Hand-over note after the visit to the prosthetics clinic

Their above-knee amputees stumble on slopes and stairs and catch the toe as the leg swings through. They want a powered above-knee prosthetic leg, from knee to foot, that acts on every step. The right leg comes first, at 250 a year.

**Use**
- Wearers weigh up to 125 kg and walk all day. Strength is to ISO 10328, level P6. They also kneel on the leg with half their weight.
- The knee bends to at least 105°. It must resist bending with up to 50 N m, changed within a step, and swing freely otherwise.
- In swing the toe must rise 8° within half a second, with a 0.6 kg shoe on. Heels range from flat to 50 mm.
- If power fails, the foot keeps its angle under full weight, the knee swings freely, and the wearer can lock it straight by hand.
- It runs 16 hours on a charge.
- It meets rain, splashes and grit, but isn't for swimming.

**Fit**
- Mass is at most 3.5 kg.
- Sockets end in an M36 x 1.5 thread. Its connection may take 65 mm above the knee axis.
- The first wearer's knee axis is 450 mm above the sole, within 5 mm. Other wearers need other lengths.
- Fitters align with standard four-sided pyramids and M8 set screws, and want 6° of tilt in any direction at each joint.
- The foot goes into a 260 mm shoe, 100 mm wide inside.
- From 100 mm above the sole upward, no section may exceed 80 mm in width or 100 mm in depth, so that trousers fit.

**Maker**
An orthopaedic device firm with machining, sheet and wire work, industrial printing, moulding presses and electronics assembly. Its suppliers cast, forge, extrude, blank, heat-treat and coat. Nobody on the list lays up load-bearing fibre laminates.

**Design reasoning**

## What one step does to the leg

125 kg is 1,230 N, which I take along the shank. I put the ball of the foot 126 mm ahead of the knee axis and 121 mm ahead of the ankle, and the heel 49 mm behind the knee axis.

- On the ball, the straight knee takes 1,230 x 0.126 = 155 N m against its stop, and the ankle 1,230 x 0.121 = 149 N m. At 10° toe up the knee's moment, and every figure below that rests on it, grows by 9%.
- On the heel, the ankle takes 1,230 x 0.054 = 66 N m the other way, and 92 N m at 19° toe down, where the heel lies 75 mm behind it.
- Kneeling puts 615 N on the front of the knee.

The ankle thus holds far more than it moves, and the knee absorbs energy.

## Brake the knee, drive the ankle

| Choice | Option | At the brief's limits | Result |
|---|---|---|---|
| Knee | Geared motor | 50 N m at a walking 5 rad/s is 250 W | Too heavy for 3.5 kg |
| Knee | Hydraulic cylinder | 50 N m on a 30 mm lever is 1.7 kN, in the calf | Takes the battery's room |
| Knee | Rotary magnetorheological brake | Torque follows current; fits round the axis | Chosen |
| Ankle | Gear train | 149 N m at a 25 mm tooth radius is 6 kN, plus a brake | Too bulky |
| Ankle | Ball screw | 3.4 kN on a 1.5 mm lead drives the rotor back with 0.8 N m | Needs a brake |
| Ankle | Plain screw | 3° lead angle locks itself | Chosen; 21% efficient |
| Foot | Steel leaves | At twice the stress, 1.4 times thinner but 2.8 times denser | Twice the weight |
| Foot | 7075 leaves | About 450 g the pair | Chosen; stiff |

## Seventy gaps of fluid

The brake has 71 blades, 0.2 mm thick and 0.035 mm apart, splined alternately to thigh and shank. They overlap from radius 17.8 to 23.7. With the fluid at 52 kPa, torque is 70 x 0.052 x 2π/3 x (23.7³ − 17.8³) = 58 N m.

A 380-turn coil at 1.5 A sits on a soft steel core of radius 12.75. Cobalt-iron would allow a thinner core, but plain steel carries the flux in the room there is. Two 6808 bearings carry the drum, and spring-energised PTFE seals keep the fluid in.

## Straight, bent and locked

A lug under the drum meets a TPU pad, then metal, about 32.5 mm below the axis: 155/0.0325 = 4.8 kN, shared by two forks. A rubber bumper ends flexion at 120°. A bronze arm winds a spiral spring that helps the shank forward.

For a dead battery, a 12 mm bolt slides between lug and frame. On the heel at 19° toe down it must hold 1,230 x 0.070/0.037 = 2.3 kN. The lug or a rim on the drum blocks it at every bent angle.

The shank frame is an H-section with flanges 3.2 x 33.5. At 155 N m they see 155,000/(2 x 3.2 x 33.5²/6) = 130 MPa. For kneeling, props on the forks back the shin cover's ribs.

## An ankle that holds without current

The actuator stands behind the ankle, inside the trouser limit. Its lever is 46 mm at rest and 44 mm at 10° toe up, so 149 N m pulls it with up to 149/0.044 = 3.4 kN. With full weight along the shank at 10° toe up, the ball lies 132 mm ahead of the ankle and the pull reaches 3.7 kN.

- **Drive:** the stepper gives 0.1 N m at 600 rpm. Through the M10 x 1.5 screw that is 0.1 x 2π/0.0015 x 0.21 x 0.046 = 4 N m.
- **Speed:** 15 mm/s on 46 mm is 19°/s.
- **Need:** the shoe takes 0.6 x 9.81 x 0.055 = 0.3 N m, and the foot about as much again. The rest is for the inertia of swing.
- **Thrust:** under a pull, the rotor's flange seats on a retainer, which also brakes it. Under a push, a 5 mm ball carries 92/0.047 = 2.0 kN between hardened seats.
- **Pivot:** weight and pull add to about 4.9 kN; on a 10 x 20 bush that is 24 MPa.

## Short above the knee, adjustable below it

The drum carries its own dome and pyramid, so the socket connection ends 56 mm above the axis. A separate adapter between drum and receiver would have only the 9 mm left for its plate and bolts.

Between the lower domes there are 70 mm. Two tube clamps, each one diameter long, would need 60 mm of tube, and the receivers leave only 40. So pylon and receivers are one piece, made in a series of lengths. Its 30 x 1.7 wall sees 155,000/1,012 = 153 MPa.

## Pieces and processes

At 250 a year, most metal comes from solid and covers need no tools. Pockets get cutter radii. Only blades and rubber justify dies and moulds.

| Pieces | Material | Process |
|---|---|---|
| Drum, inner spline, forks, shank and ankle frames, foot bracket, foot and heel blades | 7075-T6 | Milled |
| Pyramids, socket receiver, pylon, top unit, lock bolt | Stainless 420 | Turned, tempered |
| Screw | Stainless 420 | Turned |
| Hinge pins | Stainless 420 | Turned, hardened, ground |
| Socket collar; retainer, pin washers | Stainless 303 | Milled; turned |
| Core, side plates, magnet sleeve | 11SMnPb30 | Turned |
| Brake blades, 17,750 a year | Spring steel | Stamped |
| Rotor nut, bushes; spring arm | Phosphor bronze | Turned; milled |
| Ball seats | 100Cr6 | Turned, hardened, ground |
| Motor can and cover, magnet spacer, lock button and release | 6061-T6 | Turned |
| Spiral; sensor arm | Stainless 301; 304 | Bent; laser cut |
| Covers, kneecap, pivot caps | PA12 | Powder printed, painted |
| Foot shell; boots; keypad | Silicone; NBR; EPDM | Moulded |
| Bumper; stop pad | NBR; TPU | Cut from sheet; sawn from strip |
| Circuit boards | FR4 | Etched, fitted |

Bought: bearings, seals, dowels, stepper, coil, battery, sensors and screws.

## One battery, two joints

A 14.8 V, 1.8 Ah pack lies behind the shank frame's web, with the knee board in front. Strain gauges on the flanges and a potentiometer on the axis tell the board where the step is. Knee and ankle have separate fuses, so a fault in the ankle leaves the brake alive.

The 4.5 mm link cable winds round the pylon, which gives it slack when a fitter tilts the foot. It enters each cover through an open slot, with its plugs already on.

## Building and servicing it

1. Build the brake on the right fork: plate, core, coil, spline, drum, then the blades, stacked dry.
2. Close it with the second plate, add the shank frame and left fork, and draw up the tie rods.
3. Fill the chamber under vacuum through two M3 ports.
4. Fit spring, sensor, lock and battery, then the covers.
5. Build the actuator. Run its retainer up, back it off to 0.15 mm of play and lock it.
6. Pin the foot and the actuator to the ankle frame, then join ankle, pylon and knee at the pyramids.

Knee and ankle part again at the set screws, once the link cable is unplugged. Four screws from behind open the knee covers.

## Check against the brief

| Target | Verdict |
|---|---|
| 125 kg, ISO 10328 P6 | Missed: drum and shank frame can exceed their fatigue allowance; to be tested once they don't. Static strength at P6's forces, well above 1,230 N, has to be worked out |
| Kneeling, 615 N | To be tested |
| Knee bends 105° | Met: 120° |
| 50 N m, changed within a step | 58 N m by calculation; to be tested |
| Toe up 8° in 0.5 s | 8/19 = 0.42 s plus the motor's ramp; to be tested |
| Heels to 50 mm | Met: 19° toe down over 175 mm between heel and ball gives 57 mm |
| Foot holds without power | Self-locking by its lead angle; to be tested under walking shocks |
| Knee free without power | To be tested for leftover magnetism; the pulse that clears it needs power, so the knee board must store enough for one |
| Hand lock | Up to 14 N moves it, with the knee straight; stress in the frame's horn, 3.5 mm thick behind the bolt, to be worked out |
| 16 hours | To be tested: 26.6 Wh allows 1.7 W on average, and full braking takes 13.5 W. Electronics take up to 1 W and the moving ankle 14 W, which leaves it 5% of the day even without braking; work out a day's steps and enlarge the pack to suit |
| Rain and grit | To be tested |
| 3.5 kg | Estimated at 3.3 kg without the strengthening below or a larger pack; to be weighed |
| M36 x 1.5, 65 mm | Met: 56 mm |
| Knee at 450 ± 5 mm | Met: 452 mm |
| Other lengths | Only the 70 mm pylon is drawn; it can be up to 40 mm shorter, or longer. The clinic must name the lengths |
| 6° of tilt | Met in any direction: at 6° the pyramid's corner is 13.1 mm off the axis, in a bore of radius 13.3 |
| Shoe 260 x 100 mm | Met: 259 x 92 mm |
| 80 x 100 mm section | Met: 75 mm wide with the lock in, 88 mm deep at the ankle |

Weak spots still open:
- The foot gives only about 3 mm at the ball. A laminate would give several times that; ask the clinic whether to buy one in.
- The actuator's lower boot is almost solid at full toe down; it needs thinner folds or more room.

## Drum and shank frame could crack under a heavy wearer

7075 has no true fatigue limit. I estimate that the foot blade, a groove in the drum and a pocket corner of the shank frame use about 0.9 of their fatigue allowance. With full weight plumb over the ball at every step, the last two would exceed it. The cyclic test must watch all three.

A break there drops the wearer, so before anyone walks on this leg, drum and frame must be strengthened to stay within their allowance even then, and pass the cyclic test. That test must also show for how many steps all three may serve. What has to be worked out is the stress at both places under that load, and the metal it asks for. The drum has 4 mm outside its grooves, and the stop pad leaves it less than 2 mm to grow. The frame's pocket corners have a radius of 2.6, and the battery leaves the upper ones room for hardly more. The model still has the drum and shank frame without this strengthening.

design.py (build123d, millimetres) builds the pieces and their assembly, and ends with product, the parts list, where each made piece names the folder of its shop programs. Its other words: bodies: what moves as one, the first standing still; joins: how the copies of a body hold; joints: a tree, each at 0 in the pose drawn; holds_by: the pair that keeps a setting, or hand, or load; stops: copies that meet at the end of a range; loops: pins that close a linkage; couples: gears, screws, belts and cables; followers: pushed along until they touch; springs: their two ends; cables: drawn only; order: each copy with the way it comes from, and how far; show: about six seconds of the product at work; stands: false if it is held, hung or bolted down; mounted: what a wall, door or bench holds; carries: the load of its use; yearly: how many are made in a year; spec: the ratings, loads, sizes and flows of such a product; drives: what moves each axis; tools: tool points with their payload; tolerances: datums, sizes and fits that matter, by piece. Part 1 of 4:

FILE: design.py
"""Powered above-knee prosthesis, right leg: a magnetorheological knee brake over a screw-driven ankle.

+x points to the toes, +y to the wearer's left, z up; the pylon stands on x = y = 0.
Links are drawn as seen from the right (x forward, y up, z toward the viewer) about their joint.
"""

import functools
import math
from bisect import bisect
from itertools import accumulate

from build123d import *


# ---------------------------------------------------------------- skeleton
KNEE_Z = 452
ANKLE_X, ANKLE_Z = 5, 74
UPPER_PIN = (-22, 84)  # from the ankle pivot
LOWER_PIN = (-47, 4)  # from the ankle pivot
KNEE_RANGE = 120
WEARER = 1230  # N, 125 kg
TOE_UP, TOE_DOWN = 10, 19
ANKLE_DOME_Z, SHANK_DOME_Z, KNEE_DOME_Z = 181.5, 251.5, 488.5  # the flats that carry the three pyramids

# ---------------------------------------------------------------- skins
# z, rear x, front x, half width, x of the widest line, fullness in front, fullness behind (2 an ellipse, 6 nearly square)
KNEE_SKIN = [
    (260, -27, 25, 27, 0, 4, 3), (290, -31, 28.5, 28.5, 0, 4, 3), (315, -34, 31, 30, 0, 4, 3), (335, -35.5, 33, 31.5, 0, 4, 3),
    (355, -36, 34, 32.5, 0, 4, 3), (372, -35, 34, 33, 1, 4, 3.1), (386, -31, 34, 33, 3, 4, 3.3), (400, -24.5, 33.5, 33.5, 5, 4.1, 3.7),
    (412, -20.5, 33.5, 33.5, 6, 4.2, 4), (421, -19.5, 35, 34, 6, 4.4, 4.2), (429, -24, 38, 34.5, 6, 4.6, 4.2), (437, -29.5, 40.5, 35, 5, 4.8, 4.2),
    (445, -32.5, 42, 35.5, 4, 5, 4.2), (453, -33.5, 42.5, 36, 4, 5, 4.2), (462, -32, 41.5, 36, 4, 5, 4.2), (470, -28, 38.5, 35.5, 4, 5, 4.2),
    (477, -22, 33.5, 34.5, 4, 5, 4.2), (481.5, -15.5, 27.5, 32.5, 4, 5, 4.2), (484, -9, 21, 29.5, 4, 5, 4.2), (485, -3, 14, 26, 4, 5, 4.2)]
PANEL_SKIN = [
    (264, -36, -10, 17, -20, 3, 3.2), (267, -38.5, -10, 19, -20, 3, 3.5), (274, -39.5, -10, 19.5, -20, 3, 3.6), (295, -39.5, -10, 19, -22, 3, 3.6),
    (312, -38.5, -10, 17, -24, 3, 3.3), (322, -36.5, -10, 14, -24, 3, 3), (330, -32.5, -10, 10, -24, 3, 2.6)]
ANKLE_SKIN = [
    (54, -46, 26, 27.3, -4, 4.6, 3.2), (80, -52, 28, 27.3, -4, 4.6, 3.2), (100, -55, 31, 27.3, -4, 4.4, 3.2), (115, -55.5, 31.5, 27.3, -4, 4.2, 3.2),
    (130, -53.5, 31.5, 27.3, -4, 4.2, 3.2), (145, -48, 31.5, 27.3, -4, 4.2, 3.3), (158, -41, 31.5, 27.1, -4, 4, 3.5), (165, -36, 30.5, 26.2, -4, 3.8, 3.6),
    (170, -31.5, 28, 25, -3, 3.4, 3.5), (173.5, -26, 23.5, 22.5, -2, 2.6, 3)]
ANKLE_FACET = 26.5  # half width over the flat on each side
# x, outer y, inner y, sole z, top z, fullness above, fullness below
FOOT_SKIN = [
    (-76, -5, 5, 12, 22, 2.2, 2.2), (-74, -13, 13, 6.5, 38, 2.2, 2.3), (-69, -22, 22, 2.5, 62, 2.3, 2.6), (-61, -29, 29, 0.5, 90, 2.5, 3),
    (-50, -33, 33, 0, 112, 2.6, 3.4), (-30, -36, 36, 0, 125, 2.6, 3.8), (-5, -38, 37, 0, 126, 2.5, 4), (18, -41, 38, 1.5, 114, 2.4, 4),
    (37, -43, 39, 2, 91, 2.3, 4), (48, -45, 39.5, 2, 76, 2.2, 4), (63, -47, 40, 1.5, 62, 2.2, 4), (85, -50, 41, 0.5, 50, 2.3, 4),
    (108, -50, 42, 0, 41, 2.5, 4), (132, -44, 42, 0.5, 34, 2.8, 4), (150, -35, 41, 2, 29.5, 3.1, 3.7), (163, -24, 39, 4, 27, 3.2, 3.3),
    (172, -12, 35, 7, 24.5, 3, 3), (177, 0, 30, 10.5, 21, 2.6, 2.6), (178.5, 10, 24, 13.5, 18.5, 2.2, 2.2)]
# each toe: y and half width; x of its root and of its tip; height at the root, the knuckle and the nail
TOES = [(24.5, 15, 90, 183, 38, 33.5, 29.5), (4, 11, 86, 181.5, 46, 35, 28), (-10.5, 10.5, 84, 175.5, 46, 35.5, 28), (-23, 10, 80, 165, 44, 35.5, 27.5), (-33.5, 9.5, 80, 150, 37, 32.5, 26.5)]
NAIL_DEEP = 0.7
FOOT_WIDEST = 16  # height of the shell's widest line, where its mould parts
SHELL_WALL = 2
SHELL_RIM = [(-90, 86), (-62, 84), (-38, 80), (-12, 78), (14, 81), (38, 88), (70, 96)]  # x, z
RIM_BEAD, RIM_ROUND = (3.6, 7), 2  # thickness and height of the bead round the opening, and the blend on its outer edge
SOLE_PADS = [(-49, 4.7), (126, 13)]  # x and height of the places where heel blade and foot blade stand on the sole
HEEL_POCKET, TOE_POCKET = (-54, 13), 146  # the shell is solid round the blades' ends: behind this x up to this z, and ahead of this x
TOE_CELLS = (15, 6)  # two cells lighten it ahead of the ball: their width, and the rib between them

# ---------------------------------------------------------------- covers
KNEE_WALL, KNEE_FRONT_WALL, CAP_THICK = 2.4, 4, 2
ANKLE_WALL, ANKLE_FRONT_WALL = 1.8, 2.6
SEAM, HEM_ROUND = 0.5, 2  # the gap between covers; the blend round the lower edge of shin and calf
HEAD_SEAM = [(-50, 386), (-31, 386), (-17, 386.5), (-5, 388.5), (9, 397), (20, 410), (28, 422), (34, 434), (48, 466)]  # x, z
CALF_SEAM = [(-3, 392), (-9, 384), (-11, 372), (-11, 345), (-9, 305), (-7, 250)]
HORN_HALF, SLOT_HALF = 27, 21.5  # outer edge of the shin cover's horns; the slot that the thigh swings in
SLOT_FRONT, SLOT_BOTTOM = 20.5, 416
CAP_HALF, CAP_ROUND_Z, CAP_BOTTOM = 21.2, 424, 388
RIB_Y, RIB_FOOT = (21, 26.5), (23.2, 417)  # two ribs lie on the forks' props: y, and x and z of their foot
RIB_PLAY, LINER_R = 0.1, 35.8  # between them the wall is filled in to this radius, just clear of the drum's lug; kneeling gives the nylon 15 MPa
COVER_SCREWS = [(z, y) for z in (397.5, 271) for y in (-8, 8)]  # from behind
COVER_SCREW_SEAT, COVER_TAB = -21.5, 1.8
SHIN_ARCH = (18, 4.5)  # radius and height of the notch in the shin cover's lower front edge
BEZEL = (32.4, 2.2)  # the cone round the lock button: y where it starts, and its depth
DRAIN, DRAIN_WIDE = ((13, 19), (18, 15.5)), 4  # middle and front end of a slot on each side under the shin cover; they let water and the buzzer's tone out
PEG = (-21.5, 0)  # locates each head cover in its fork
SPRING_KEEPER = (15, 2)  # radius and thickness of a pad in the right head cover, which keeps the spiral and its arm in
PANEL_SEAT, POWER_Z, CHARGE_Z = -38, 309, 291  # button and socket in the calf panel
PANEL_TIP, PANEL_TIP_Z, PANEL_TRIM_Z = (18.5, 23.5), 300, 308  # the panel's tip is trimmed to a land of 1 mm: half width and height of the arch, z of its middle and its foot
PANEL_WEB_X, PANEL_WEB = -28.2, (12, 4, 5.5)  # a web ties each screw boss to the panel's floor
WELL_X, WELL_WALL, WELL = -21.9, 1.2, (20, POWER_Z - CHARGE_Z + 18)  # their terminals lie in a well of the calf cover, walled off from the battery, and the leads leave them sideways
CABLE_OUT = (-32, 0)  # x, y under the calf panel
CABLE_IN = (-23, -18.5)  # x, y in the top of the ankle cover
LINK_D, GRIP_D, GRIP_LONG = 4.5, 6, 4.5
LINK_SLOT = 4.7  # each grip's hole is open to its cover's edge, so that the cable goes in with its plugs on
GRIP_Z = (263.8, 168.3)  # a rubber grip at each end of the link cable
SCOOP, SCOOP_R = (-21, -22, 175), 7  # the hollow that the link cable enters in
ANKLE_SEAM = [(-26, 180), (-28, 156), (-26, 134), (-20, 117), (-12.5, 103), (-8.5, 93), (-8, 84)]
ANKLE_HEM = [(-8, 86), (-22, 94), (-42, 105), (-62, 109)]  # lower edge of the dark cover
LOBE_R, CHIN_Z, CHIN_NOTCH = 13, 69, (13, 82)  # silver cover: round the pivot, lower front edge, half width and top of its notch
CHIN_ARCH, CHIN_DEEP = (17, 24, 79), 0.8  # the hollow under the keypad: half width, height, and z of its middle
REAR_SCREWS, REAR_SCREW_DEEP = [(-1, 30), (-1, 56)], 6.5  # from the ankle pivot
KEYPAD, KEYPAD_ROUND = [(11, 165), (10.8, 133), (0, 106.5)], 4.5  # y, z of the arc that is its left side; radius of its three corners
KEYPAD_BACK, KEYPAD_THICK = 30.3, 1.8
KEYS = [(133, 146), (128, 116)]  # z of each key's straight edge and tip
KEY_Z = (138, 123.5)
KEY_GROOVE, KEY_WEB = 0.9, (0.65, 1.1)  # each key hangs on a web between these heights
SWITCH_HIGH, STEM_GAP = 5, 0.3  # each key's stem stands this far off its PTS645SM50 switch

# ---------------------------------------------------------------- pyramid adapters (the standard four-sided pyramid, M8 set screws, 30 mm tube)
DOME_R, DOME_FLAT, DOME_BASE = 25, 10, 19
DOME_CENTRE = -math.sqrt(DOME_R ** 2 - DOME_FLAT ** 2)
DOME_HIGH = -DOME_CENTRE - math.sqrt(DOME_R ** 2 - DOME_BASE ** 2)
PYRAMID_TOP, PYRAMID_HIGH, PYRAMID_ANGLE, PYRAMID_R = 16.5, 12.5, 14, 9.5
PYRAMID_ROOT, PYRAMID_FILLET = 0.9, 3  # height at which each flank meets the top of the stud, and the radius between them, which swings from 90 to 420 MPa between heel and ball
# The stud has no shoulder and isn't tightened: it is run in with retaining compound until its slot lines up, within 0.25 of its height, and the receiver's set screws preload it.
STUD_D, STUD_PITCH, STUD_LONG, STUD_ROOM = 18, 1, 7.5, 3.2  # room under its tip; the brake's chamber limits both
STUD_PIN, STUD_PIN_AT = (4, 28), 5  # a hardened pin across the dome lies in a slot across the stud, and clocks the square
STUD_SLOT, STUD_SLOT_AT = STUD_PIN[0] + 0.1, STUD_PIN_AT - 0.4  # its width, and the centre of its round root
SET_SCREW_Z = 8  # where the set screws meet the pyramid
SET_SCREW_R = PYRAMID_TOP / 2 - (PYRAMID_HIGH - SET_SCREW_Z) * math.tan(math.radians(PYRAMID_ANGLE))
RECEIVER_BORE, RECEIVER_SEAT, RECEIVER_R, RECEIVER_NECK, RECEIVER_BLEND = 13.3, 15.3, 18.5, 13.5, 3  # the bore lets the pyramid tilt 7 degrees each way
SET_SCREWS = (12, 16)  # lengths; where the fitter tilts a pyramid away from a screw, he takes the longer one
TUBE_D, PYLON_LONG = 30, SHANK_DOME_Z - ANKLE_DOME_Z  # the pylon's length is picked for the wearer from a series
SOCKET_THREAD, SOCKET_PITCH, COLLAR_Z, COLLAR_HIGH, COLLAR_R = 36, 1.5, 10.5, 9, 21  # M36 x 1.5 of a lamination anchor
EAR_X, EAR_END, EAR_HALF, COLLAR_SLIT = -25, -30, 6, 2

# ---------------------------------------------------------------- knee brake
BLADES, BLADE_THICK, BLADE_GAP = 71, 0.2, 0.035
CHAMBER_HALF = (BLADES * BLADE_THICK + (BLADES + 1) * BLADE_GAP) / 2
CHAMBER_IN, CHAMBER_OUT = 17.5, 24
GROOVES, GROOVE_D, GROOVE_START = 12, 2.5, 15
GROOVE_IN, GROOVE_OUT = CHAMBER_IN + 0.4, CHAMBER_OUT - 0.3
PORTS, PORT_D = (GROOVE_START, GROOVE_START + 180), 3  # the fluid is drawn in at one plug by a vacuum at the other, along two grooves that carry no lugs
CORE_R, CORE_SPIGOT, COIL_R, COIL_HALF = 12.75, 6, 15.55, 11.1
COIL_TURNS, COIL_PLAY = 380, 0.05  # seven layers of wire, 0.4 over its coats, take 2.48 x 21.8; with 0.12 of polyimide all round, 2.72 x 22.04
PLATE_CORE, PLATE_RIM, PLATE_SLOPE = 5.8, 3.5, 22  # thickness at the core and at the rim; radius at which it begins to thicken
PLATE_FACE = COIL_HALF + PLATE_CORE
HUB_R, SPIGOT_END, THROAT_PLAY = 18.3, 15, 0.3  # each plate fills its bearing up to the fork's spigot, which leaves the flux a throat of 430 mm2
SPLINE_NECK, SPLINE_END, SPLINE_SEAL, GLAND_END = 16.6, 10.15, (33, 1), 9.7  # each end of the spline is a plain neck that carries an O-ring, squeezed 20%
GLAND_R = SPLINE_NECK + 0.8 * SPLINE_SEAL[1]
RING_LEAD_ANGLE, SPLINE_LEAD, GLAND_LEAD = 20, 0.5, 0.6  # each O-ring goes in over a cone, to ISO 3601-2; its length on the spline's ends and in the side plates' mouths
RING_SLOPE = math.tan(math.radians(RING_LEAD_ANGLE))
SPLINE_TIP = SPLINE_NECK - SPLINE_LEAD * RING_SLOPE  # the cone's small end and the dogs lie inside the slack ring's bore
SEAL_R, SEAL_BORE, SEAL_WIDE, SEAL_ROOM, LAND_HALF = 23.5, 25, 2.1, 2.4, 8.4  # each seal floats outward in its room as the fluid warms
SEAL_LEAD = (0.4, 0.7)  # the cone that leads a seal into its bore: along the radius and along the axis
PLATE_R = SEAL_BORE - 0.15
RODS, ROD_D, ROD_R, ROD_HOLE, ROD_SEAT = 3, 3, 9.5, 3.2, 18.9  # the tie rods only clamp; dogs and dowels carry the torque
DOGS, DOG_R, DOG = 12, 16, (3, 1.5, 1.45)  # on each end of the spline, behind its O-ring: long, wide, high; they centre it, and bear 135 MPa at full torque
PLATE_DOWELS, PLATE_DOWEL = [(0, 14.3), (0, -14.3)], (4, 8)  # from each side plate into its fork; 85 MPa at full torque, and 165 if one bears alone
PLATE_DOWEL_PLAY, DOWEL_POSITION = 0.05, 0.02  # the plate's hub centres it, so the dowels have this room in the fork; the zone that their holes keep to in both pieces
LEAD_HOLE, LEAD_SLEEVE = (-(CORE_R + COIL_R) / 2, 0), (1.5, 2.5)  # the coil's leads leave through a sleeve: its bore and outside
BEARING_IN, BEARING_OUT, BEARING_WIDE = 20, 26, 7  # 6808
BEARING_TIGHT = 0.01  # off the radius of a bearing's housing: N7
BEARING_FLOAT = 0.05  # each fork's shoulder stands off its ring, so that the tie rods don't load the balls
PIN_TIGHT, PIN_LOOSE = 0.02, 0.02  # off the hole that a dowel is pressed in, and on the hole that it slips in
LEAD_IN = 0.4  # at the mouth of a bore
DRUM_R, DRUM_HALF = 29, 20
BOSS_TOP = KNEE_DOME_Z - KNEE_Z - DOME_HIGH
LUG_X, LUG_R, LUG_ROOT = (-3, 8), 35, -29.2
GUARD_Z = 17  # a rim from the lug round to the boss keeps the lock out while the knee is bent
GUARD_CORNER, STOP_CORNER = 6.2, 3.2  # under the rim, for long cutters of 12 and 6 mm
DRIVE_PIN_D, DRIVE_PIN_LONG, DRIVE_PIN_R, DRIVE_PIN_ANGLE, DRIVE_PIN_DEEP, DRIVE_PIN_HOLE = 3, 14, 28.6, -28, 6.5, 3.03
DRIVE_PIN = (DRIVE_PIN_R * math.cos(math.radians(DRIVE_PIN_ANGLE)), DRIVE_PIN_R * math.sin(math.radians(DRIVE_PIN_ANGLE)))
CORNER = 2.6  # inside corners, for a 5 mm cutter

# ---------------------------------------------------------------- forks and shank frame
FRAME_HALF, FRAME_REAR, FRAME_FRONT = 21, -15.5, 18
FORK_R, FORK_BACK, FORK_FLOOR, FORK_OUT, FORK_ROOM = 24, 20.3, 22.5, 27, 19
FORK_LEG = [(-12.5, 0), (-12.5, -64, 20), (-6, -108, 6), (10, -108, 6), (23, -50, 20), (25, -35, 20), (31.5, -15.7), (0, 0)]
SWEEP, SWEEP_R = (DRIVE_PIN_ANGLE - 2, KNEE_RANGE + 4), 30.6  # the window that an arm swings in: start and angle; the outer radius of its drive pin's slot
NECK_BLEND, NECK_R = 5, 30  # the slot ends ahead of the fork's neck and leaves the disc on a wide blend; the disc's back runs on over the neck to this radius
PROP_R, PROP_END = 35.2, 25  # outside it a prop rises behind the kneecap, to this angle, and takes the load of kneeling with 270 MPa
# With the wearer on the ball of the foot, the stop pushes 2.4 kN through each fork: 4.5 kN on its dowel, 2.1 kN on the stub at its tail, and 185 MPa of tension at most.
FORK_SCREWS, FORK_DOWEL, DOWEL_D, DOWEL_LONG = [(12, -49), (-3, -61)], (-0.5, -47), 10, 20
FORK_STUB, STUB_D, STUB_LONG, STUB_DEEP = (2, -100), 10, 3, 4
SENSOR_R, SENSOR_EARS, SENSOR_BACK, SENSOR_FRONT, ARM_Z, ARM_THICK = 6.5, 9.5, 17, 25, 26, 1
# The spiral is held square at both ends, so it bends evenly and its coils never touch: 0.66 N m and 490 MPa with the knee straight, 1.16 N m and 870 MPa at full bend; the seals drag 0.3 N m.
SPIRAL_THICK, SPIRAL_WIDE, SPIRAL_PRELOAD = 1, 8, 155
SPIRAL_BEND, SPIRAL_FIRST, SPIRAL_STEP, SPIRAL_HALVES = 4.5, 8.4, 0.8, 12
SPIRAL = [(6.5, 0, 0), (0, SPIRAL_BEND, -135), *((0, SPIRAL_FIRST + k * SPIRAL_STEP, -180) for k in range(SPIRAL_HALVES)), (0, SPIRAL_FIRST + SPIRAL_HALVES * SPIRAL_STEP, -90),
          (0, SPIRAL_BEND, 50), (4.5, 0, 0)]  # straight, radius, angle
SPIRAL_START, SPIRAL_TURN = (-4, 2), -95  # where its inner end begins, and how far the whole is turned
GRIP_SLOT, JAW, JAW_HIGH = 1.5, 3, 7  # each straight end is cocked in a slot and bears on both its walls; thickness and height of the jaws
SPRING_ARM_Z, SPRING_HUB, SPRING_PIVOT = FORK_FLOOR + 0.1, (7.5, 4), (5, 5)  # the arm that winds it: radius of its hub and half width of its root; diameter and length of its pivot
SPIRAL_Z = SPRING_ARM_Z + ARM_THICK + 0.1
ANCHOR_TOP, ANCHOR_END = SPIRAL_Z + JAW_HIGH - 0.2, 140  # the right fork's rim is raised round the outer end, up to this angle
BUMPER, CREST_SIDE = (4.5, 32, 1.5), 15  # the pad for full bend; the crest that carries both pads ends at this z, under the drum's rim
CREST_MID = (CREST_SIDE - DRUM_HALF) / 2
# The extension pad lies in a pocket and stands proud; it cushions 30 N m, and beyond that the lug lands on the metal at either side, with 120 MPa at 155 N m.
PAD, PAD_PROUD, PAD_FLOOR, PAD_POCKET = (5, 4, 23), 0.6, -34.6, 26
STOP_X = LUG_X[0] - PAD_PROUD
HORN_X, HORN_TOP = (12.8, 19.5), -33.2  # backs the lock bolt's head
FRAME_TOP, POCKET_TOP, POCKET_BOTTOM, POCKET_HALF, POCKET_CORNER = -38.5, -67.5, -177.5, 17.8, 4.2  # the flanges bear 130 MPa at 155 N m
WEB_X = (2.5, 5)
FRAME_FOOT = -186.5
GAUGE, GAUGE_X, GAUGE_Z = (5, 8, 0.3), (15, -12.5), 331.5  # on both flanges, at the front and rear edges: 53 microstrain for the wearer's weight, 9 for each N m
BATTERY, BATTERY_Z, TAPE = (22, 35, 103), 331.5, 0.5  # four 103450 cells, two by two, with their protection board and wrap
KNEE_BOARD, KNEE_BOARD_X, KNEE_BOARD_Y, KNEE_BOARD_HOLES = (35, 98), 8, -117.5, (27, 90)
BOARD_THICK, BOARD_SCREW_DEEP, FORK_SCREW_DEEP = 1.6, 6, 14
CABLE_WAY = (13, 6)  # a slot through the web under the battery, which the plugs pass
VIBRATOR_Z = 391
# Sockets on the boards, from each board's middle: to the wearer's left, and up.
KNEE_SOCKETS = {"battery": (-4.5, -44.5), "charge": (5.5, -44.5), "link": (1, -37.5), "button": (11.5, -37.5), "left gauges": (13.5, -3), "right gauges": (-13.5, -2.4),
                "coil": (12, 29), "sensor": (12, 37), "vibrator": (4, 44.5)}
ANKLE_SOCKETS = {"link": (-11.5, 18), "motor": (5, -20.5), "Hall": (-2, -27.5)}

# ---------------------------------------------------------------- extension lock
LOCK = (10, -36)  # from the knee axis
LOCK_D, LOCK_STEM, LOCK_TRAVEL = 12, 4, 5
LOCK_NOSE, LOCK_PLAY = DRUM_HALF + 0.3, 0.6  # where its head begins; degrees that the locked knee can turn
BUTTON_D, BUTTON_HIGH = 16, 3.4
BUTTON_STUD, BUTTON_HOLE = 5.5, 8.2  # M5
RELEASE_D, RELEASE_HIGH, RELEASE_STUD, RELEASE_HOLE = 11, 6.5, 4, 5.5  # a cap on the stem, flush in the left cover, pushes the lock back; M3
DETENT_BALL, DETENT_DEEP = 3, 0.45  # 14 N on either button moves the bolt
PLUNGER, PLUNGER_STROKE = (4, 11), 0.9  # a ball plunger, which keeps its ball and spring captive: diameter and length of its sleeve
DETENT_Y = LOCK[1] - LOCK_STEM / 2 + DETENT_DEEP - DETENT_BALL / 2
PLUNGER_Y = DETENT_Y + DETENT_BALL / 2 - PLUNGER_STROKE - PLUNGER[1]

# ---------------------------------------------------------------- ankle frame and foot bracket
ANKLE_HALF, HEAD_HALF, HEAD_STEP, FORK_ROOT = 21, 16, -15.5, -12.5
EAR_R, DECK, ANKLE_FRONT, COLUMN_X = 11, 94, 15, -4.5
TONGUE_HALF, TONGUE_R, TONGUE_ROOF = 10, 10.5, 12.5
PIVOT_D, PIN_D, BUSH_WALL, EYE_R, EYE_HALF, SIDE_PLAY = 10, 8, 1, 8.5, 5, 0.2
BUSH_TIGHT = 0.05
RECESS_Y, RECESS_HALF, ANKLE_WEB = (15, 90), 16.5, (2, 4)
ANKLE_BOARD, ANKLE_BOARD_X, ANKLE_BOARD_Y, ANKLE_BOARD_HOLES = (32, 64), 8, 54, (24, 56)
HALL_X, INDEX_X = 6.5, 1
PIVOT_THREAD, PIN_THREAD, WASHER = (4, 12), (3, 11), (3.4, 10.5, 1.5)  # size and depth; bore, outside and thickness
MOTOR_CHANNEL = ((15, 44), (-9.5, 4.5))  # from and to in y and z
MOTOR_WAY, MOTOR_SLOT, LINK_NOTCH = (19.5, -2.5), (6, 6), (72, 16)  # y and z, run and width of the slot for the motor's plug; y and width of the notch
NOTCH_ROUND = 6.5  # the notch for the link's plug cuts a flange that bends at every step, so its corners are wide
BLADE_SLOPE, PIVOT_HIGH = 21, 22.5
BRACKET_REAR, BRACKET_FRONT, BRACKET_HALF, BRACKET_BASE = -54, 19, 20, 4
BRACKET_LIP = 3  # the radius over which the foot blade leaves the bracket
BRACKET_WAIST, BRACKET_CHEEK = 15.5, 7.5
TOE_STOP, NOSE = TOE_UP + 1, (9.5, 12.5)  # at this angle a nose on the tongue meets the frame's roof, between these x
BRACKET_BOLTS = [(-26, -8.5), (-26, 8.5)]
CAP_SHAPE = (10.5, 5.5, (-1.5, 12))  # pivot cap: radius at the pivot, radius and place of its top

# ---------------------------------------------------------------- actuator, measured down from its upper pin
ACTUATOR_LONG = math.dist(UPPER_PIN, LOWER_PIN)
ACTUATOR_LEAN = math.degrees(math.atan2(UPPER_PIN[0] - LOWER_PIN[0], UPPER_PIN[1] - LOWER_PIN[1]))
SCREW_D, SCREW_LEAD, SCREW_LONG, SCREW_NECK = 10, 1.5, 48, (9.3, 12.3)
SCREW_BLEND = 3  # from the ball of the eye into the neck, which is pulled and pushed at every step; it ends short of the boot's cuff
BELL_R, BELL_TOP, BELL_EDGE, BELL_ROOF, BELL_END, BELL_THREAD = 14.5, 7.7, 10, 11.5, 19, 24
EYE_BLEND, FLAT_BLEND, ROOF_BLEND = 2.5, 1, 0.8  # radii from the bell's roof into the round of the eye, into its flats, and inside into the wall: 220 MPa at a pull of 3.7 kN
BELL_MINOR, BELL_THREAD_END = 23.2, 13.5  # the bore stays at the thread's minor diameter under the roof
THRUST_BALL, THRUST_AT = 5, 11.5
BALL_SEAT, SEAT_BORE, SEAT_FACE = (7, 2), 3, 1  # a hardened seat on each side of the ball: diameter and height; the hole that holds its grease; its face from the ball's centre
SEAT_BACK, SEAT_APEX = SEAT_FACE + BALL_SEAT[1], THRUST_BALL / math.sqrt(2)  # from the ball's centre: the floor that the seat bears on, and the point of its 90 degree cone
SEAT_POCKET, SEAT_CORNER, SEAT_EDGE = BALL_SEAT[0] + 0.05, 0.5, 0.5  # each seat is bonded in a bored pocket; the radius round its floor, and the seat's chamfer, which clears it
NUT_R, NUT_FLANGE_R, NUT_TOP, NUT_FLANGE, NUT_FLOOR, NUT_END = 7.5, 10.5, 12, 14.5, 17, 54.5
PRELOAD_MAGNETS, PRELOAD_R = 4, 7
CAN_R, CAN_TOP, CAN_END, CAN_THREAD, CAN_RIBS = 20.5, 16, 52.5, 38, 16
CAN_LEAD, CAN_GLAND, SEAL_GROOVE = 0.7, 2.1, (0.5, 2)  # from the can's mouth: the ends of its lead-in and of its plain bore, and the cover's groove, which keeps the O-ring behind the cone
STATOR_R, STATOR_BORE, STATOR_TOP, STATOR_LONG, CAN_SEAT = 18, 11, 22.5, 18, 46
END_TURNS = (11.6, 15.5, 3, 4)  # inside and outside radius; height above and below the stack, where the lead leaves
SLEEVE_R, MAGNET_R, MAGNET_LONG, SPACER_LONG, MAGNET_TOP = 8.5, 10.7, 9.5, 4, 20
COVER_END, COVER_NECK, COVER_NECK_R = 54.5, 55.5, 12
BOOT_WALL, BOOT_FOLDS = 1.4, (7.7, 11.5, 7.7, 11.3)  # its wall along the radius; 27 long when drawn out and 4.4 when folded, where the stroke asks for 25 and leaves 4.8
ROTOR_FLOAT, SLEEVE_END = 0.15, 47  # the rotor's end play: the retainer is run up to the flange, backed off a fifth of a turn, and locked
CAN_TIGHT = 0.06
BELL_PITCH, SPANNER_R, MOTOR_LEAD, RIB_NOTCH = 0.75, 9.5, 42.4, (6, 3)

# ---------------------------------------------------------------- foot spring: runs of (straight, radius, angle) along each blade's upper face
# Both are thick where they bend most and taper to their ends. From heel to ball, at 1.2 times the wearer, the foot blade swings by 130 MPa each way
# between the bracket and the heel's seat, and the heel blade by 95 about as much; the alloy endures 160.
FOOT_RUN = [(40, 0, 0), (26, 0, 0), (15, 0, 0), (0, 120, 8), (65, 0, 0), (0, 150, 15), (25, 0, 0)]
FOOT_THICK, SEAT_RUN = [8, 8, 11, 11, 10.5, 10.5, 5, 3], 5  # at the rear end and after each step of the run; the step that the heel blade is bolted to
FOOT_PLAN = [(0, 14), (8, 22), (70, 27.5), (130, 30), (180, 31), (211, 24), (226.9, 10)]  # distance from the rear end, half width
FOOT_SLIT, SLIT_START = 3, 34  # the slit ends under the bracket, where the blade hardly bends
HEEL_RUN = [(20, 0, 0), (18, 0, 0), (12, 0, 0), (0, 90, 35), (13, 0, 0), (0, 90, -28), (11, 0, 0)]
HEEL_THICK = [5, 5, 8, 9.5, 7, 6, 4, 3]
HEEL_PLAN = [(0, 26), (60, 29), (140, 24.5), (163, 18), (172.8, 8)]  # distance from the front end, half width
HEEL_BOLT_AT, HEEL_BOLT_HALF = 10, 14  # 40 ahead of the seat's rear edge: the wearer on the heel pulls each bolt with 1.5 kN
BLADE_BOLT, HEEL_BOLT, BLADE_HOLE, HEEL_WASHER = (8, 20), (8, 30), 8.6, (8.4, 16, 1.6)  # class 10.9


# ================================================================ sketch helpers
def turned(points):
    """A half section in (r, z); a third number makes the step to that point an arc of that radius."""
    with BuildSketch(Plane.XZ) as section:
        with BuildLine():
            for a, b in zip(points, [*points[1:], points[0]]):
                RadiusArc(a[:2], b[:2], b[2]) if len(b) > 2 else Line(a[:2], b[:2])
        make_face()
    return section.sketch


def outline(points, plane=Plane.XY):
    """A polygon; a third number rounds that corner."""
    with BuildSketch(plane) as shape:
        with BuildLine():
            Polyline([p[:2] for p in points], close=True)
        make_face()
        for p in points:
            if len(p) > 2:
                fillet(shape.vertices().sort_by_distance(p[:2])[0], p[2])
    return shape.sketch


def panel(curve, corners):
    """A region of the side view inside a smooth curve and straight corners."""
    with BuildSketch(Plane.XZ) as shape:
        with BuildLine():
            Spline(*curve)
            Polyline(curve[-1], *corners, curve[0])
        make_face()
    return shape.sketch


def walk(start, heading, run, aside=0):
    """Steps (from, an arc's middle or None, to) along a run of straights and arcs, moved to the left by aside; and the last heading."""
    at, steps = Vector(start), []
    left = lambda a: Vector(0, 1).rotate(Axis.Z, a)
    for straight, radius, angle in run:
        side = math.copysign(1, angle)
        end = at + Vector(straight, 0).rotate(Axis.Z, heading) + (left(heading) - left(heading + angle)) * radius * side
        middle = at + (left(heading) - left(heading + angle / 2)) * radius * side + left(heading + angle / 2) * aside
        steps.append((at + left(heading) * aside, middle if angle else None, end + left(heading + angle) * aside))
        at, heading = end, heading + angle
    return steps, heading


def strip(start, heading, run, left, right):
    """The side view of a strip that lies between two offsets of a run."""
    with BuildSketch() as shape:
        with BuildLine():
            faces = [walk(start, heading, run, aside)[0] for aside in (left, right)]
            for a, middle, b in faces[0] + faces[1]:
                ThreePointArc(a, middle, b) if middle else Line(a, b)
            Line(faces[0][0][0], faces[1][0][0])
            Line(faces[0][-1][2], faces[1][-1][2])
        make_face()
    return shape.sketch


def turn_by(point, angle):
    return tuple(Vector(point).rotate(Axis.Z, angle))[:2]


def sector(radius, start, end):
    """A slice of a disc between two angles."""
    with BuildSketch() as shape:
        with BuildLine():
            rim = CenterArc((0, 0), radius, start, end - start)
            Polyline(rim @ 1, (0, 0), rim @ 0)
        make_face()
    return shape.sketch


def dome_section(flat, foot, way=1):
    """The dome under a pyramid, from its flat to a round foot, in a link's side view (revolved about y)."""
    base = flat - way * DOME_HIGH
    with BuildSketch() as section:
        with BuildLine():
            Polyline((DOME_FLAT, flat), (0, flat), (0, foot), (DOME_BASE, foot), (DOME_BASE, base))
            RadiusArc((DOME_BASE, base), (DOME_FLAT, flat), -way * DOME_R)
        make_face()
    return section.sketch


def ring(inside, outside, low, high, edge=0):
    """The half section of a plain ring, its outer edges broken by edge."""
    rim = [(outside - edge, low), (outside, low + edge), (outside, high - edge), (outside - edge, high)] if edge else [(outside, low), (outside, high)]
    return turned([(inside, low), *rim, (inside, high)])


def centre_hole(end, deep):
    """The 60 degree hole for the lathe's centre, in (r, z)."""
    return [(0, end + deep), (abs(deep) * math.tan(math.radians(30)), end)]


def across(x=0, y=0, z=0):
    """A plane square to x; its sketch's x is the piece's y."""
    return Plane((x, y, z), x_dir=(0, 1, 0), z_dir=(1, 0, 0))


def level(x=0, y=0, z=0):
    """A plane square to y; its sketch's x is the piece's x."""
    return Plane((x, y, z), x_dir=(1, 0, 0), z_dir=(0, 1, 0))


def both_sides(frame, point, z):
    """Two places at a point of a side view, z from the middle, each facing outward: right, then left."""
    return [frame * Pos(*point, z), frame * Pos(*point, -z) * FLIP]


UP = (Align.CENTER, Align.CENTER, Align.MIN)
DOWN = (Align.CENTER, Align.CENTER, Align.MAX)
CUT = Mode.SUBTRACT
FLIP = Rot(180, 0, 0)


# ================================================================ sculpted skins
def even(rows, count):
    """Rows at even steps, on curves that pass through the given ones and never overshoot them."""
    steps = [math.hypot(b[0] - a[0], max(abs(v - u) for u, v in zip(a[1:5], b[1:5]))) for a, b in zip(rows, rows[1:])]
    rates = [[(v - u) / h for u, v in zip(a, b)] for a, b, h in zip(rows, rows[1:], steps)]
    slopes = [rates[0], *([2 * p * q / (p + q) if p * q > 0 else 0 for p, q in zip(a, b)] for a, b in zip(rates, rates[1:])), rates[-1]]
    out = []
    for i in range(count):
        s, k = i * sum(steps) / (count - 1), 0
        while k < len(steps) - 1 and s > steps[k]:
            s, k = s - steps[k], k + 1
        t, h = s / steps[k], steps[k]
        out.append([(1 + 2 * t) * (1 - t) ** 2 * a + t * (1 - t) ** 2 * h * p + t * t * (3 - 2 * t) * b + t * t * (t - 1) * h * q
                    for a, b, p, q in zip(rows[k], rows[k + 1], slopes[k], slopes[k + 1])])
    return out


def arch(half, high, fullness, count):
    """Half a superellipse from (half, 0) over (0, high) to (-half, 0), at even steps and without its last point."""
    turns = [k * math.pi / 400 for k in range(401)]
    fine = [Vector(half * math.copysign(abs(math.cos(t)) ** (2 / fullness), math.cos(t)), high * abs(math.sin(t)) ** (2 / fullness)) for t in turns]
    run = [0, *accumulate((b - a).length for a, b in zip(fine, fine[1:]))]
    spots = [(bisect(run, s := run[-1] * k / count) - 1, s) for k in range(count)]
    return [fine[i] + (fine[i + 1] - fine[i]) * ((s - run[i]) / (run[i + 1] - run[i])) for i, s in spots]


def hoop(points):
    """A smooth closed section through points."""
    return Wire([Edge.make_spline([Vector(p) for p in points], periodic=True, parameters=list(range(len(points) + 1)))])


def shrunk(rows, walls):
    """Rows moved inward; walls gives the signed wall of each column after the first."""
    near = [(rows[max(k - 1, 0)], rows[min(k + 1, len(rows) - 1)]) for k in range(len(rows))]
    return [(r[0], *(r[i] + w * math.hypot(1, (b[i] - a[i]) / (b[0] - a[0])) for i, w in enumerate(walls, 1)), *r[len(walls) + 1:]) for r, (a, b) in zip(rows, near)]


def between(rows, low, high):
    """The rows from low to high along their first column, with a row on each end."""
    def at(v):
        k = min(max(bisect([r[0] for r in rows], v), 1), len(rows) - 1)
        return [p + (q - p) * (v - rows[k - 1][0]) / (rows[k][0] - rows[k - 1][0]) for p, q in zip(rows[k - 1], rows[k])]
    return [at(low), *(r for r in rows if low + 1 < r[0] < high - 1), at(high)]


def upright_skin(rows, count, wall=0, front=None, low=None, high=None, side=None):
    """A limb's body lofted up through rows; with wall, the room inside it from low to high."""
    if wall:
        rows = between(shrunk(even(rows, count), (wall, -(front or wall), -(side or wall))), low, high)
    sections = []
    for z, rear, fore, half, mid, n_front, n_rear in even(rows, count):
        points = [(mid + p.Y, p.X, z) for p in arch(half, fore - mid, n_front, 14)] + [(mid - p.Y, -p.X, z) for p in arch(half, mid - rear, n_rear, 14)]
        sections.append(hoop(points[21:] + points[:21]))
    return Solid.make_loft(sections)


def foot_skin(rows, count):
    """The foot, or one toe, lofted toward its tip."""
    sections = []
    for x, y0, y1, sole, top, n_top, n_sole in even(rows, count):
        y, half = (y0 + y1) / 2, (y1 - y0) / 2
        upper = [(x, y + p.X, FOOT_WIDEST + p.Y) for p in arch(half, top - FOOT_WIDEST, n_top, 20)]
        lower = [(x, y - p.X, FOOT_WIDEST - p.Y) for p in arch(half, FOOT_WIDEST - sole, n_sole, 12)]
        sections.append(hoop(lower[6:] + upper + lower[:6]))
    return Solid.make_loft(sections)


def toe(y, half, root, tip, first, knuckle, nail):
    """One toe, which rises out of the instep as a tendon, with its nail."""
    row = lambda x, wide, top: (x, y - wide * half, y + wide * half, FOOT_WIDEST - 7.5 * wide, top, 2.9, 2.4)
    rounded = [row(tip - half * back, wide, FOOT_WIDEST + (nail - FOOT_WIDEST) * high) for back, wide, high in ((1.2, 1, 1), (0.6, 0.9, 0.84), (0.2, 0.6, 0.55), (0, 0.15, 0.14))]
    with BuildPart() as part:
        add(foot_skin([row(root, 0.8, first), row((root + tip) / 2 + 6, 1, knuckle), *rounded], 20))
        with BuildSketch(Plane((tip - 0.85 * half, y, nail - 0.9 - NAIL_DEEP), x_dir=(1, 0, -0.3), z_dir=(0.3, 0, 1))):
            RectangleRounded(0.9 * half, 0.9 * half, 0.35 * half)
        extrude(amount=4, mode=CUT)
    return part.part


@functools.cache
def knee_skin(wall=0, front=None):
    return upright_skin(KNEE_SKIN, 36, wall, front, KNEE_SKIN[0][0] + wall, KNEE_SKIN[-1][0] - max(wall, 0))


@functools.cache
def panel_skin(wall=0):
    return upright_skin(PANEL_SKIN, 14, wall, None, PANEL_SKIN[0][0] + wall, PANEL_SKIN[-1][0] - 2 * wall)


@functools.cache
def ankle_skin(wall=0, front=None):
    return upright_skin(ANKLE_SKIN, 26, wall, front, ANKLE_SKIN[0][0] - 1, ANKLE_SKIN[-1][0] - wall, front)


@functools.cache
def foot_outside():
    with BuildPart() as foot:
        add(foot_skin(FOOT_SKIN, 44))
        for sizes in TOES:
            add(toe(*sizes))
    return foot.part


@functools.cache
def foot_room(wall, rear, front):
    return foot_skin(between(shrunk(even(FOOT_SKIN, 44), (wall, -wall, wall, -wall)), rear, front), 36)


# ================================================================ pyramid adapters and pylon
def set_screw_place(k, long=0):
    """The k-th set screw of a receiver, square to its face of the pyramid, long from the tip."""
    return Rot(0, 0, 90 * k) * Pos(SET_SCREW_R, 0, SET_SCREW_Z) * Rot(0, 90 + PYRAMID_ANGLE, 0) * Pos(0, 0, long)


def receiver_seat():
    """Bore and spherical seat of a receiver, in (r, z)."""
    on_dome = lambda r: (r, DOME_CENTRE + math.sqrt(DOME_R ** 2 - r ** 2))
    return [on_dome(RECEIVER_BORE), (*on_dome(RECEIVER_SEAT), DOME_R), (RECEIVER_SEAT + 1, on_dome(RECEIVER_SEAT)[1])]


def pyramid_flank(z):
    """How far a flank stands from the axis at this height."""
    return PYRAMID_TOP / 2 - (PYRAMID_HIGH - z) * math.tan(math.radians(PYRAMID_ANGLE))


def make_pyramid():
    r, root, top = STUD_D / 2, Vector(pyramid_flank(PYRAMID_ROOT), PYRAMID_ROOT), Vector(PYRAMID_TOP / 2, PYRAMID_HIGH)
    outward = Vector(PYRAMID_R, 0).rotate(Axis.Z, -PYRAMID_ANGLE)
    flank = [(root.X, root.Y, PYRAMID_FILLET), tuple(root + outward)[:2], (top.X + outward.X, top.Y), (top.X, top.Y)]
    with BuildPart() as pyramid:
        revolve(turned([(0, -STUD_LONG), (r - 0.8, -STUD_LONG), (r, 0.8 - STUD_LONG), (r, 4), (PYRAMID_R, 4.5), (PYRAMID_R, PYRAMID_HIGH - 0.5), (PYRAMID_R - 0.5, PYRAMID_HIGH), (0, PYRAMID_HIGH)]))
        for k in range(4):
            extrude(outline(flank, Plane.XZ.rotated((0, 0, 90 * k))), 12, both=True, mode=CUT)
        with BuildSketch(Plane.XZ):
            SlotCenterPoint((0, -STUD_LONG), (0, -STUD_SLOT_AT), STUD_SLOT)
        extrude(amount=STUD_D, both=True, mode=CUT)
    return pyramid.part


def pylon_ends():
    """The lower and the upper receiver of the pylon, each as it sits on its dome."""
    return Location(), Pos(0, 0, PYLON_LONG) * FLIP

def make_pylon():
    """A double adapter: both receivers and the tube between them in one piece, with 155 MPa in its wall at 155 N m."""
    r, blend = TUBE_D / 2, RECEIVER_BLEND * math.tan(math.radians(45 / 2))
    with BuildPart() as pylon:
        revolve(turned([*receiver_seat(), (RECEIVER_R, 4), (RECEIVER_R, RECEIVER_NECK + r - RECEIVER_R), (r + blend / math.sqrt(2), RECEIVER_NECK - blend / math.sqrt(2)),
                        (r, RECEIVER_NECK + blend, RECEIVER_BLEND), (r, PYLON_LONG / 2), (RECEIVER_BORE, PYLON_LONG / 2)]))
        mirror(about=Plane.XY.offset(PYLON_LONG / 2))
        with Locations([end * set_screw_place(k) for end in pylon_ends() for k in range(4)]):
            Cylinder(4, 16, align=UP, mode=CUT)  # M8
    return pylon.part


def make_socket_receiver():
    r, top = SOCKET_THREAD / 2, COLLAR_Z + COLLAR_HIGH
    with BuildPart() as receiver:
        revolve(turned([*receiver_seat(), (r, SET_SCREW_Z), (r, top - 1), (r - 1, top), (RECEIVER_BORE + 0.5, top), (RECEIVER_BORE, top - 0.5)]))
        with Locations([set_screw_place(k) for k in range(4)]):
            Cylinder(4, 16, align=UP, mode=CUT)  # M8
    return receiver.part


def make_socket_collar():
    """The clamping ring of the socket's anchor; the socket itself is made for each wearer."""
    with BuildPart() as collar:
        with BuildSketch() as plan:
            Circle(COLLAR_R)
            with Locations((EAR_END / 2, 0)):
                RectangleRounded(-EAR_END, 2 * EAR_HALF, 2)
            fillet(plan.vertices().filter_by(lambda v: abs(Vector(v).length - COLLAR_R) < 0.01 and v.X < 0), 4.2)
            Circle(SOCKET_THREAD / 2, mode=CUT)
            with Locations((EAR_END, 0)):
                Rectangle(-EAR_END, COLLAR_SLIT, mode=CUT)
        extrude(amount=COLLAR_HIGH)
        with Locations(level(EAR_X, 0, COLLAR_HIGH / 2)):
            Cylinder(2, 8, align=UP, mode=CUT)  # M4
            Cylinder(2.25, 8, align=DOWN, mode=CUT)
        with Locations(level(EAR_X, -EAR_HALF, COLLAR_HIGH / 2)):
            Cylinder(3.75, 8, align=DOWN, mode=CUT)  # spot face
    return collar.part


# ================================================================ knee brake
def port_place(angle):
    """The top of a fill plug, z outward."""
    return Rot(0, 0, angle) * Location(across(DRUM_R - 0.2))


def dog_places():
    return [Rot(0, 0, GROOVE_START + 360 * k / DOGS) * Pos(DOG_R, 0, 0) * Rot(0, 0, 90) for k in range(DOGS)]


def make_brake_drum():
    """The thigh side of the knee: splined inside, with the dome above, the stop lug below, and the lock's guard rim round the back."""
    mouth, seat, top = DRUM_HALF - BEARING_WIDE, BEARING_OUT - BEARING_TIGHT, BOSS_TOP + DOME_HIGH
    bore = [(CHAMBER_OUT, LAND_HALF), (SEAL_BORE, LAND_HALF), (SEAL_BORE, mouth - SEAL_LEAD[1]), (SEAL_BORE + SEAL_LEAD[0], mouth), (seat, mouth), (seat, DRUM_HALF - LEAD_IN),
            (seat + LEAD_IN, DRUM_HALF), (0, DRUM_HALF)]
    corner = Vector(-DOME_BASE, BOSS_TOP)
    rim_end = (corner.normalized() * LUG_R).rotate(Axis.Z, math.degrees(math.acos(LUG_R / corner.length)))
    with BuildPart() as drum:
        with BuildSketch() as side:
            with Locations((sum(LUG_X) / 2, -LUG_R)):
                Rectangle(LUG_X[1] - LUG_X[0], 20)
            Circle(LUG_R, mode=Mode.INTERSECT)
            Circle(DRUM_R)
            Rectangle(2 * DOME_BASE, BOSS_TOP, align=(Align.CENTER, Align.MIN))
            with Locations(DRIVE_PIN):
                Circle(DRIVE_PIN_D / 2 + 1.3)
            roots = [Vector(v) for v in side.vertices() if abs(Vector(v).length - DRUM_R) < 0.01 and abs(v.Y) > 1]
            for root in roots:
                fillet(side.vertices().sort_by_distance(root)[0], CORNER if root.X > 0 else GUARD_CORNER)
            with Locations(turn_by(LOCK, -LOCK_PLAY)):
                Circle(LOCK_D / 2, mode=CUT)  # the lock bolt's seat in the lug
        extrude(amount=DRUM_HALF, both=True)
        extrude(outline([(LUG_ROOT, -25), (LUG_ROOT, GUARD_Z, STOP_CORNER), (-45, GUARD_Z), (-45, -25)], across(LUG_X[0])), 10, dir=(-1, 0, 0), mode=CUT)  # the lug's stop face
        with BuildSketch(Plane.XY.offset(GUARD_Z)):
            Circle(LUG_R)
            Polygon((0, 0), rim_end * 3, (-2 * LUG_R, -2 * LUG_R), (0, -2 * LUG_R), align=None, mode=Mode.INTERSECT)
            Polygon((0, 0), corner, rim_end, align=None)
        extrude(amount=DRUM_HALF - GUARD_Z, dir=(0, 0, 1))
        revolve(dome_section(top, BOSS_TOP - 1), Axis.Y)
        revolve(turned(bore + [(r, -z) for r, z in reversed(bore)]), mode=CUT)
        with PolarLocations(GROOVE_OUT, GROOVES, GROOVE_START):
            Cylinder(GROOVE_D / 2, 2 * LAND_HALF + 1, mode=CUT)
        with Locations([port_place(angle) for angle in PORTS]):
            Cylinder(PORT_D / 2, 14, mode=CUT)  # M3
        with Locations(level(0, top)):
            Cylinder(STUD_D / 2, STUD_LONG + STUD_ROOM, align=DOWN, mode=CUT)
        with Locations((0, top - STUD_PIN_AT)):
            Hole((STUD_PIN[0] - PIN_TIGHT) / 2)
        with Locations([(*DRIVE_PIN, way * DRUM_HALF) for way in (1, -1)]):
            Cylinder(DRIVE_PIN_HOLE / 2, 2 * (DRIVE_PIN_DEEP + 1), mode=CUT)
    return drum.part


def make_outer_blade():
    with BuildPart() as blade:
        with BuildSketch():
            Circle(CHAMBER_OUT - 0.1)
            with Locations([turn_by((GROOVE_OUT, 0), port + 360 * k / GROOVES) for port in PORTS for k in range(1, GROOVES // 2)]):
                Circle(GROOVE_D / 2 - 0.08)
            Circle(CHAMBER_IN + 0.3, mode=CUT)
        extrude(amount=BLADE_THICK)
    return blade.part


def make_inner_blade():
    with BuildPart() as blade:
        with BuildSketch():
            Circle(CHAMBER_OUT - 0.3)
            Circle(CHAMBER_IN + 0.1, mode=CUT)
            with PolarLocations(GROOVE_IN, GROOVES, GROOVE_START):
                Circle(GROOVE_D / 2 - 0.08)
        extrude(amount=BLADE_THICK)
    return blade.part


def make_inner_spline():
    neck = [(SPLINE_NECK, SPLINE_END - SPLINE_LEAD), (SPLINE_TIP, SPLINE_END), (0, SPLINE_END)]
    with BuildPart() as spline:
        with BuildSketch():
            Circle(CHAMBER_IN - 0.02)
            with PolarLocations(GROOVE_IN, GROOVES, GROOVE_START):
                Circle(GROOVE_D / 2, mode=CUT)
        extrude(amount=CHAMBER_HALF - BLADE_GAP, both=True)
        revolve(turned(neck + [(r, -z) for r, z in reversed(neck)]))
        with BuildSketch():
            with Locations(dog_places()):
                SlotOverall(DOG[0] - 0.04, DOG[1] - 0.04)
            Circle(SPLINE_TIP, mode=Mode.INTERSECT)
        extrude(amount=SPLINE_END + DOG[2], both=True)
        Hole(COIL_R + COIL_PLAY)
    return spline.part


def make_core():
    r, end = CORE_SPIGOT - 0.02, PLATE_FACE - 0.2
    half = [(CORE_R, COIL_HALF), (r, COIL_HALF), (r, end - 0.5), (r - 0.5, end), (0, end)]
    with BuildPart() as core:
        revolve(turned(half + [(r, -z) for r, z in reversed(half)]))
        with PolarLocations(ROD_R, RODS):
            Hole(ROD_HOLE / 2)
    return core.part


def make_side_plate():
    rim, hub, gland = CHAMBER_HALF + PLATE_RIM, HUB_R - 0.02, LAND_HALF + SEAL_ROOM
    throat, ledge, seat, room = BEARING_IN - THROAT_PLAY, SPLINE_END + 0.05, SPLINE_NECK + 0.03, COIL_R + COIL_PLAY
    inside = [(CORE_SPIGOT, COIL_HALF + LEAD_IN), (CORE_SPIGOT + LEAD_IN, COIL_HALF), (room, COIL_HALF), (room, ledge), (seat, ledge), (seat, GLAND_END), (GLAND_R, GLAND_END),
              (GLAND_R, CHAMBER_HALF + GLAND_LEAD), (GLAND_R + GLAND_LEAD * RING_SLOPE, CHAMBER_HALF)]
    outside = [(SEAL_R - 0.2, CHAMBER_HALF), (SEAL_R, CHAMBER_HALF + 0.2), (SEAL_R, gland), (PLATE_R, gland), (PLATE_R, rim), (PLATE_SLOPE, rim), (throat, DRUM_HALF - BEARING_WIDE - THROAT_PLAY),
               (throat, SPIGOT_END - 0.2), (hub, SPIGOT_END - 0.2), (hub, PLATE_FACE - LEAD_IN), (hub - LEAD_IN, PLATE_FACE), (CORE_SPIGOT, PLATE_FACE)]
    with BuildPart() as plate:
        revolve(turned(inside + outside))
        with BuildSketch(Plane.XY.offset(CHAMBER_HALF)):
            with Locations(dog_places()):
                SlotOverall(*DOG[:2])
        extrude(amount=SPLINE_END + DOG[2] + 0.2 - CHAMBER_HALF, mode=CUT)
        with PolarLocations(ROD_R, RODS):
            Hole(ROD_HOLE / 2)
        with Locations(LEAD_HOLE):
            Hole(LEAD_SLEEVE[1] / 2)
        with Locations([(*at, PLATE_FACE) for at in PLATE_DOWELS]):
            Hole((PLATE_DOWEL[0] - PIN_TIGHT) / 2, PLATE_DOWEL[1] / 2 + 0.7)
    return plate.part


def fork_blank():
    """What both forks share: the bearing's spigot, the leg with its stub, the prop for kneeling, and the window for what swings outside."""
    seat, shoulder = BEARING_IN - 0.02, DRUM_HALF + BEARING_FLOAT  # 0.04 of play for the retaining compound
    (start, angle), middle, wide = SWEEP, (FORK_R + SWEEP_R) / 2, SWEEP_R - FORK_R
    with BuildSketch() as slot:
        add(sector(SWEEP_R, DRIVE_PIN_ANGLE, start + angle))
        with Locations(turn_by((FORK_R + NECK_BLEND, 0), DRIVE_PIN_ANGLE)):
            Circle(NECK_BLEND)
        Circle(SWEEP_R, mode=Mode.INTERSECT)
        fillet(slot.vertices().sort_by(Axis.Y)[0], CORNER)
    with BuildPart() as fork:
        with BuildSketch(Plane.XY.offset(FRAME_HALF)) as side:
            add(outline(FORK_LEG))
            add(sector(PROP_R, start, PROP_END))
            with Locations(turn_by(((SWEEP_R + PROP_R) / 2, 0), PROP_END)):
                Circle((PROP_R - SWEEP_R) / 2)
            add(slot.sketch, mode=CUT)
            Circle(FORK_R)
            fillet(side.vertices().sort_by_distance((FORK_LEG[0][0], -FORK_R))[0], 8)
        extrude(amount=FORK_OUT - FRAME_HALF)
        with BuildSketch(Plane.XY.offset(FORK_BACK)):
            add(side.sketch_local)
            Circle(NECK_R, mode=Mode.INTERSECT)
        extrude(amount=FRAME_HALF - FORK_BACK)
        with BuildSketch(Plane.XY.offset(FORK_FLOOR)):
            Circle(FORK_ROOM)
            add(sector(middle, start, start + angle))
            for edge in (start, start + angle):
                with Locations(Rot(0, 0, edge)):
                    Rectangle(middle, wide, align=(Align.MIN, Align.CENTER))
        extrude(amount=10, mode=CUT)
        revolve(turned([(0, PLATE_FACE), (HUB_R, PLATE_FACE), (HUB_R, SPIGOT_END), (seat - LEAD_IN, SPIGOT_END), (seat, SPIGOT_END + LEAD_IN), (seat, shoulder),
                        (BEARING_IN + 1.5, shoulder), (BEARING_IN + 1.5, FORK_BACK), (0, FORK_BACK)]))
        with Locations((*FORK_STUB, FRAME_HALF)):
            Cylinder((STUB_D - PIN_LOOSE) / 2, STUB_LONG, align=DOWN)
        with Locations(FORK_SCREWS):
            Hole(2.75)
        for places, d, face in (([FORK_DOWEL], DOWEL_D + PIN_LOOSE, FRAME_HALF), (PLATE_DOWELS, PLATE_DOWEL[0] + PLATE_DOWEL_PLAY, PLATE_FACE)):
            with Locations([Pos(*at, face) * FLIP for at in places]):
                CounterSinkHole(d / 2, d / 2 + LEAD_IN, 12, 90)
        with Locations((*PEG, FORK_OUT)):
            Hole(1.5, 4)
    return fork.part


def spiral_path():
    """Where the spiral begins, its heading there, and its run."""
    return turn_by(SPIRAL_START, SPIRAL_TURN), SPIRAL_TURN, SPIRAL


def spiral_grip(end):
    """The middle of the slot for the spiral's inner (0) or outer (-1) end, x along the slot."""
    a, _, b = walk(*spiral_path())[0][end]
    cock = math.degrees(math.atan((GRIP_SLOT - SPIRAL_THICK) / SPIRAL[end][0]))
    return Pos((a + b) / 2) * Rot(0, 0, math.degrees(math.atan2((b - a).Y, (b - a).X)) + (-cock if end else cock))


def make_right_fork():
    with BuildPart() as fork:
        add(fork_blank())
        with BuildSketch(Plane.XY.offset(FORK_OUT)):
            add(sector(FORK_R, sum(SWEEP), ANCHOR_END))
            Circle(FORK_ROOM, mode=CUT)
            with Locations(Rot(0, 0, sum(SWEEP))):
                Rectangle(2 * SWEEP_R, SWEEP_R - FORK_R, mode=CUT)
        extrude(amount=ANCHOR_TOP - FORK_OUT)
        with Locations(Pos(0, 0, SPIRAL_Z) * spiral_grip(-1)):
            Box(2 * SPIRAL[-1][0], GRIP_SLOT, SPIRAL_WIDE, align=UP, mode=CUT)
        with Locations(Pos(0, 0, FORK_FLOOR) * spiral_grip(-1) * Pos(-SPIRAL[-1][0] / 2 - CORNER, 0)):
            Cylinder(CORNER, 10, align=UP, mode=CUT)  # room for the spiral's last bend
        with Locations((0, 0, FORK_FLOOR)):
            CounterSinkHole(SPRING_PIVOT[0] / 2, SPRING_PIVOT[0] / 2 + LEAD_IN, 12, 90)
            with PolarLocations(ROD_R, RODS):
                CounterBoreHole(ROD_HOLE / 2, 3, FORK_FLOOR - ROD_SEAT)
        with Locations((*LOCK, FORK_OUT)):
            CounterSinkHole(LOCK_D / 2, LOCK_D / 2 + LEAD_IN, 12, 90)
    return fork.part


def make_left_fork():
    with BuildPart() as fork:
        add(mirror(fork_blank(), Plane.XY, mode=Mode.PRIVATE))
        Hole(SENSOR_R + 0.05)
        with PolarLocations(ROD_R, RODS):
            Hole(ROD_D / 2)  # M3
        with Locations((0, SENSOR_EARS), (0, -SENSOR_EARS)):
            Hole(1)  # M2
        with Locations(LEAD_HOLE):
            Hole(LEAD_SLEEVE[1] / 2)
        with Locations((*LOCK, -FRAME_HALF)):
            CounterSinkHole(LOCK_STEM / 2, LOCK_STEM / 2 + LEAD_IN, 12, 90)
    return fork.part


def make_spiral_spring():
    """Winds up as the knee bends, and swings the shank forward again."""
    with BuildPart() as spring:
        extrude(strip(*spiral_path(), SPIRAL_THICK / 2, -SPIRAL_THICK / 2), SPIRAL_WIDE / 2, both=True)
    return spring.part


def arm_outline(hub, root):
    """An arm along x from the knee's axis, forked round a drive pin."""
    with BuildSketch() as arm:
        Circle(hub)
        add(outline([(0, -root), (DRIVE_PIN_R + 1, -3, 0.6), (DRIVE_PIN_R + 1, 3, 0.6), (0, root)]))
        with Locations((DRIVE_PIN_R + 2, 0)):
            SlotCenterToCenter(5, DRIVE_PIN_D + 0.1, mode=CUT)
    return arm.sketch
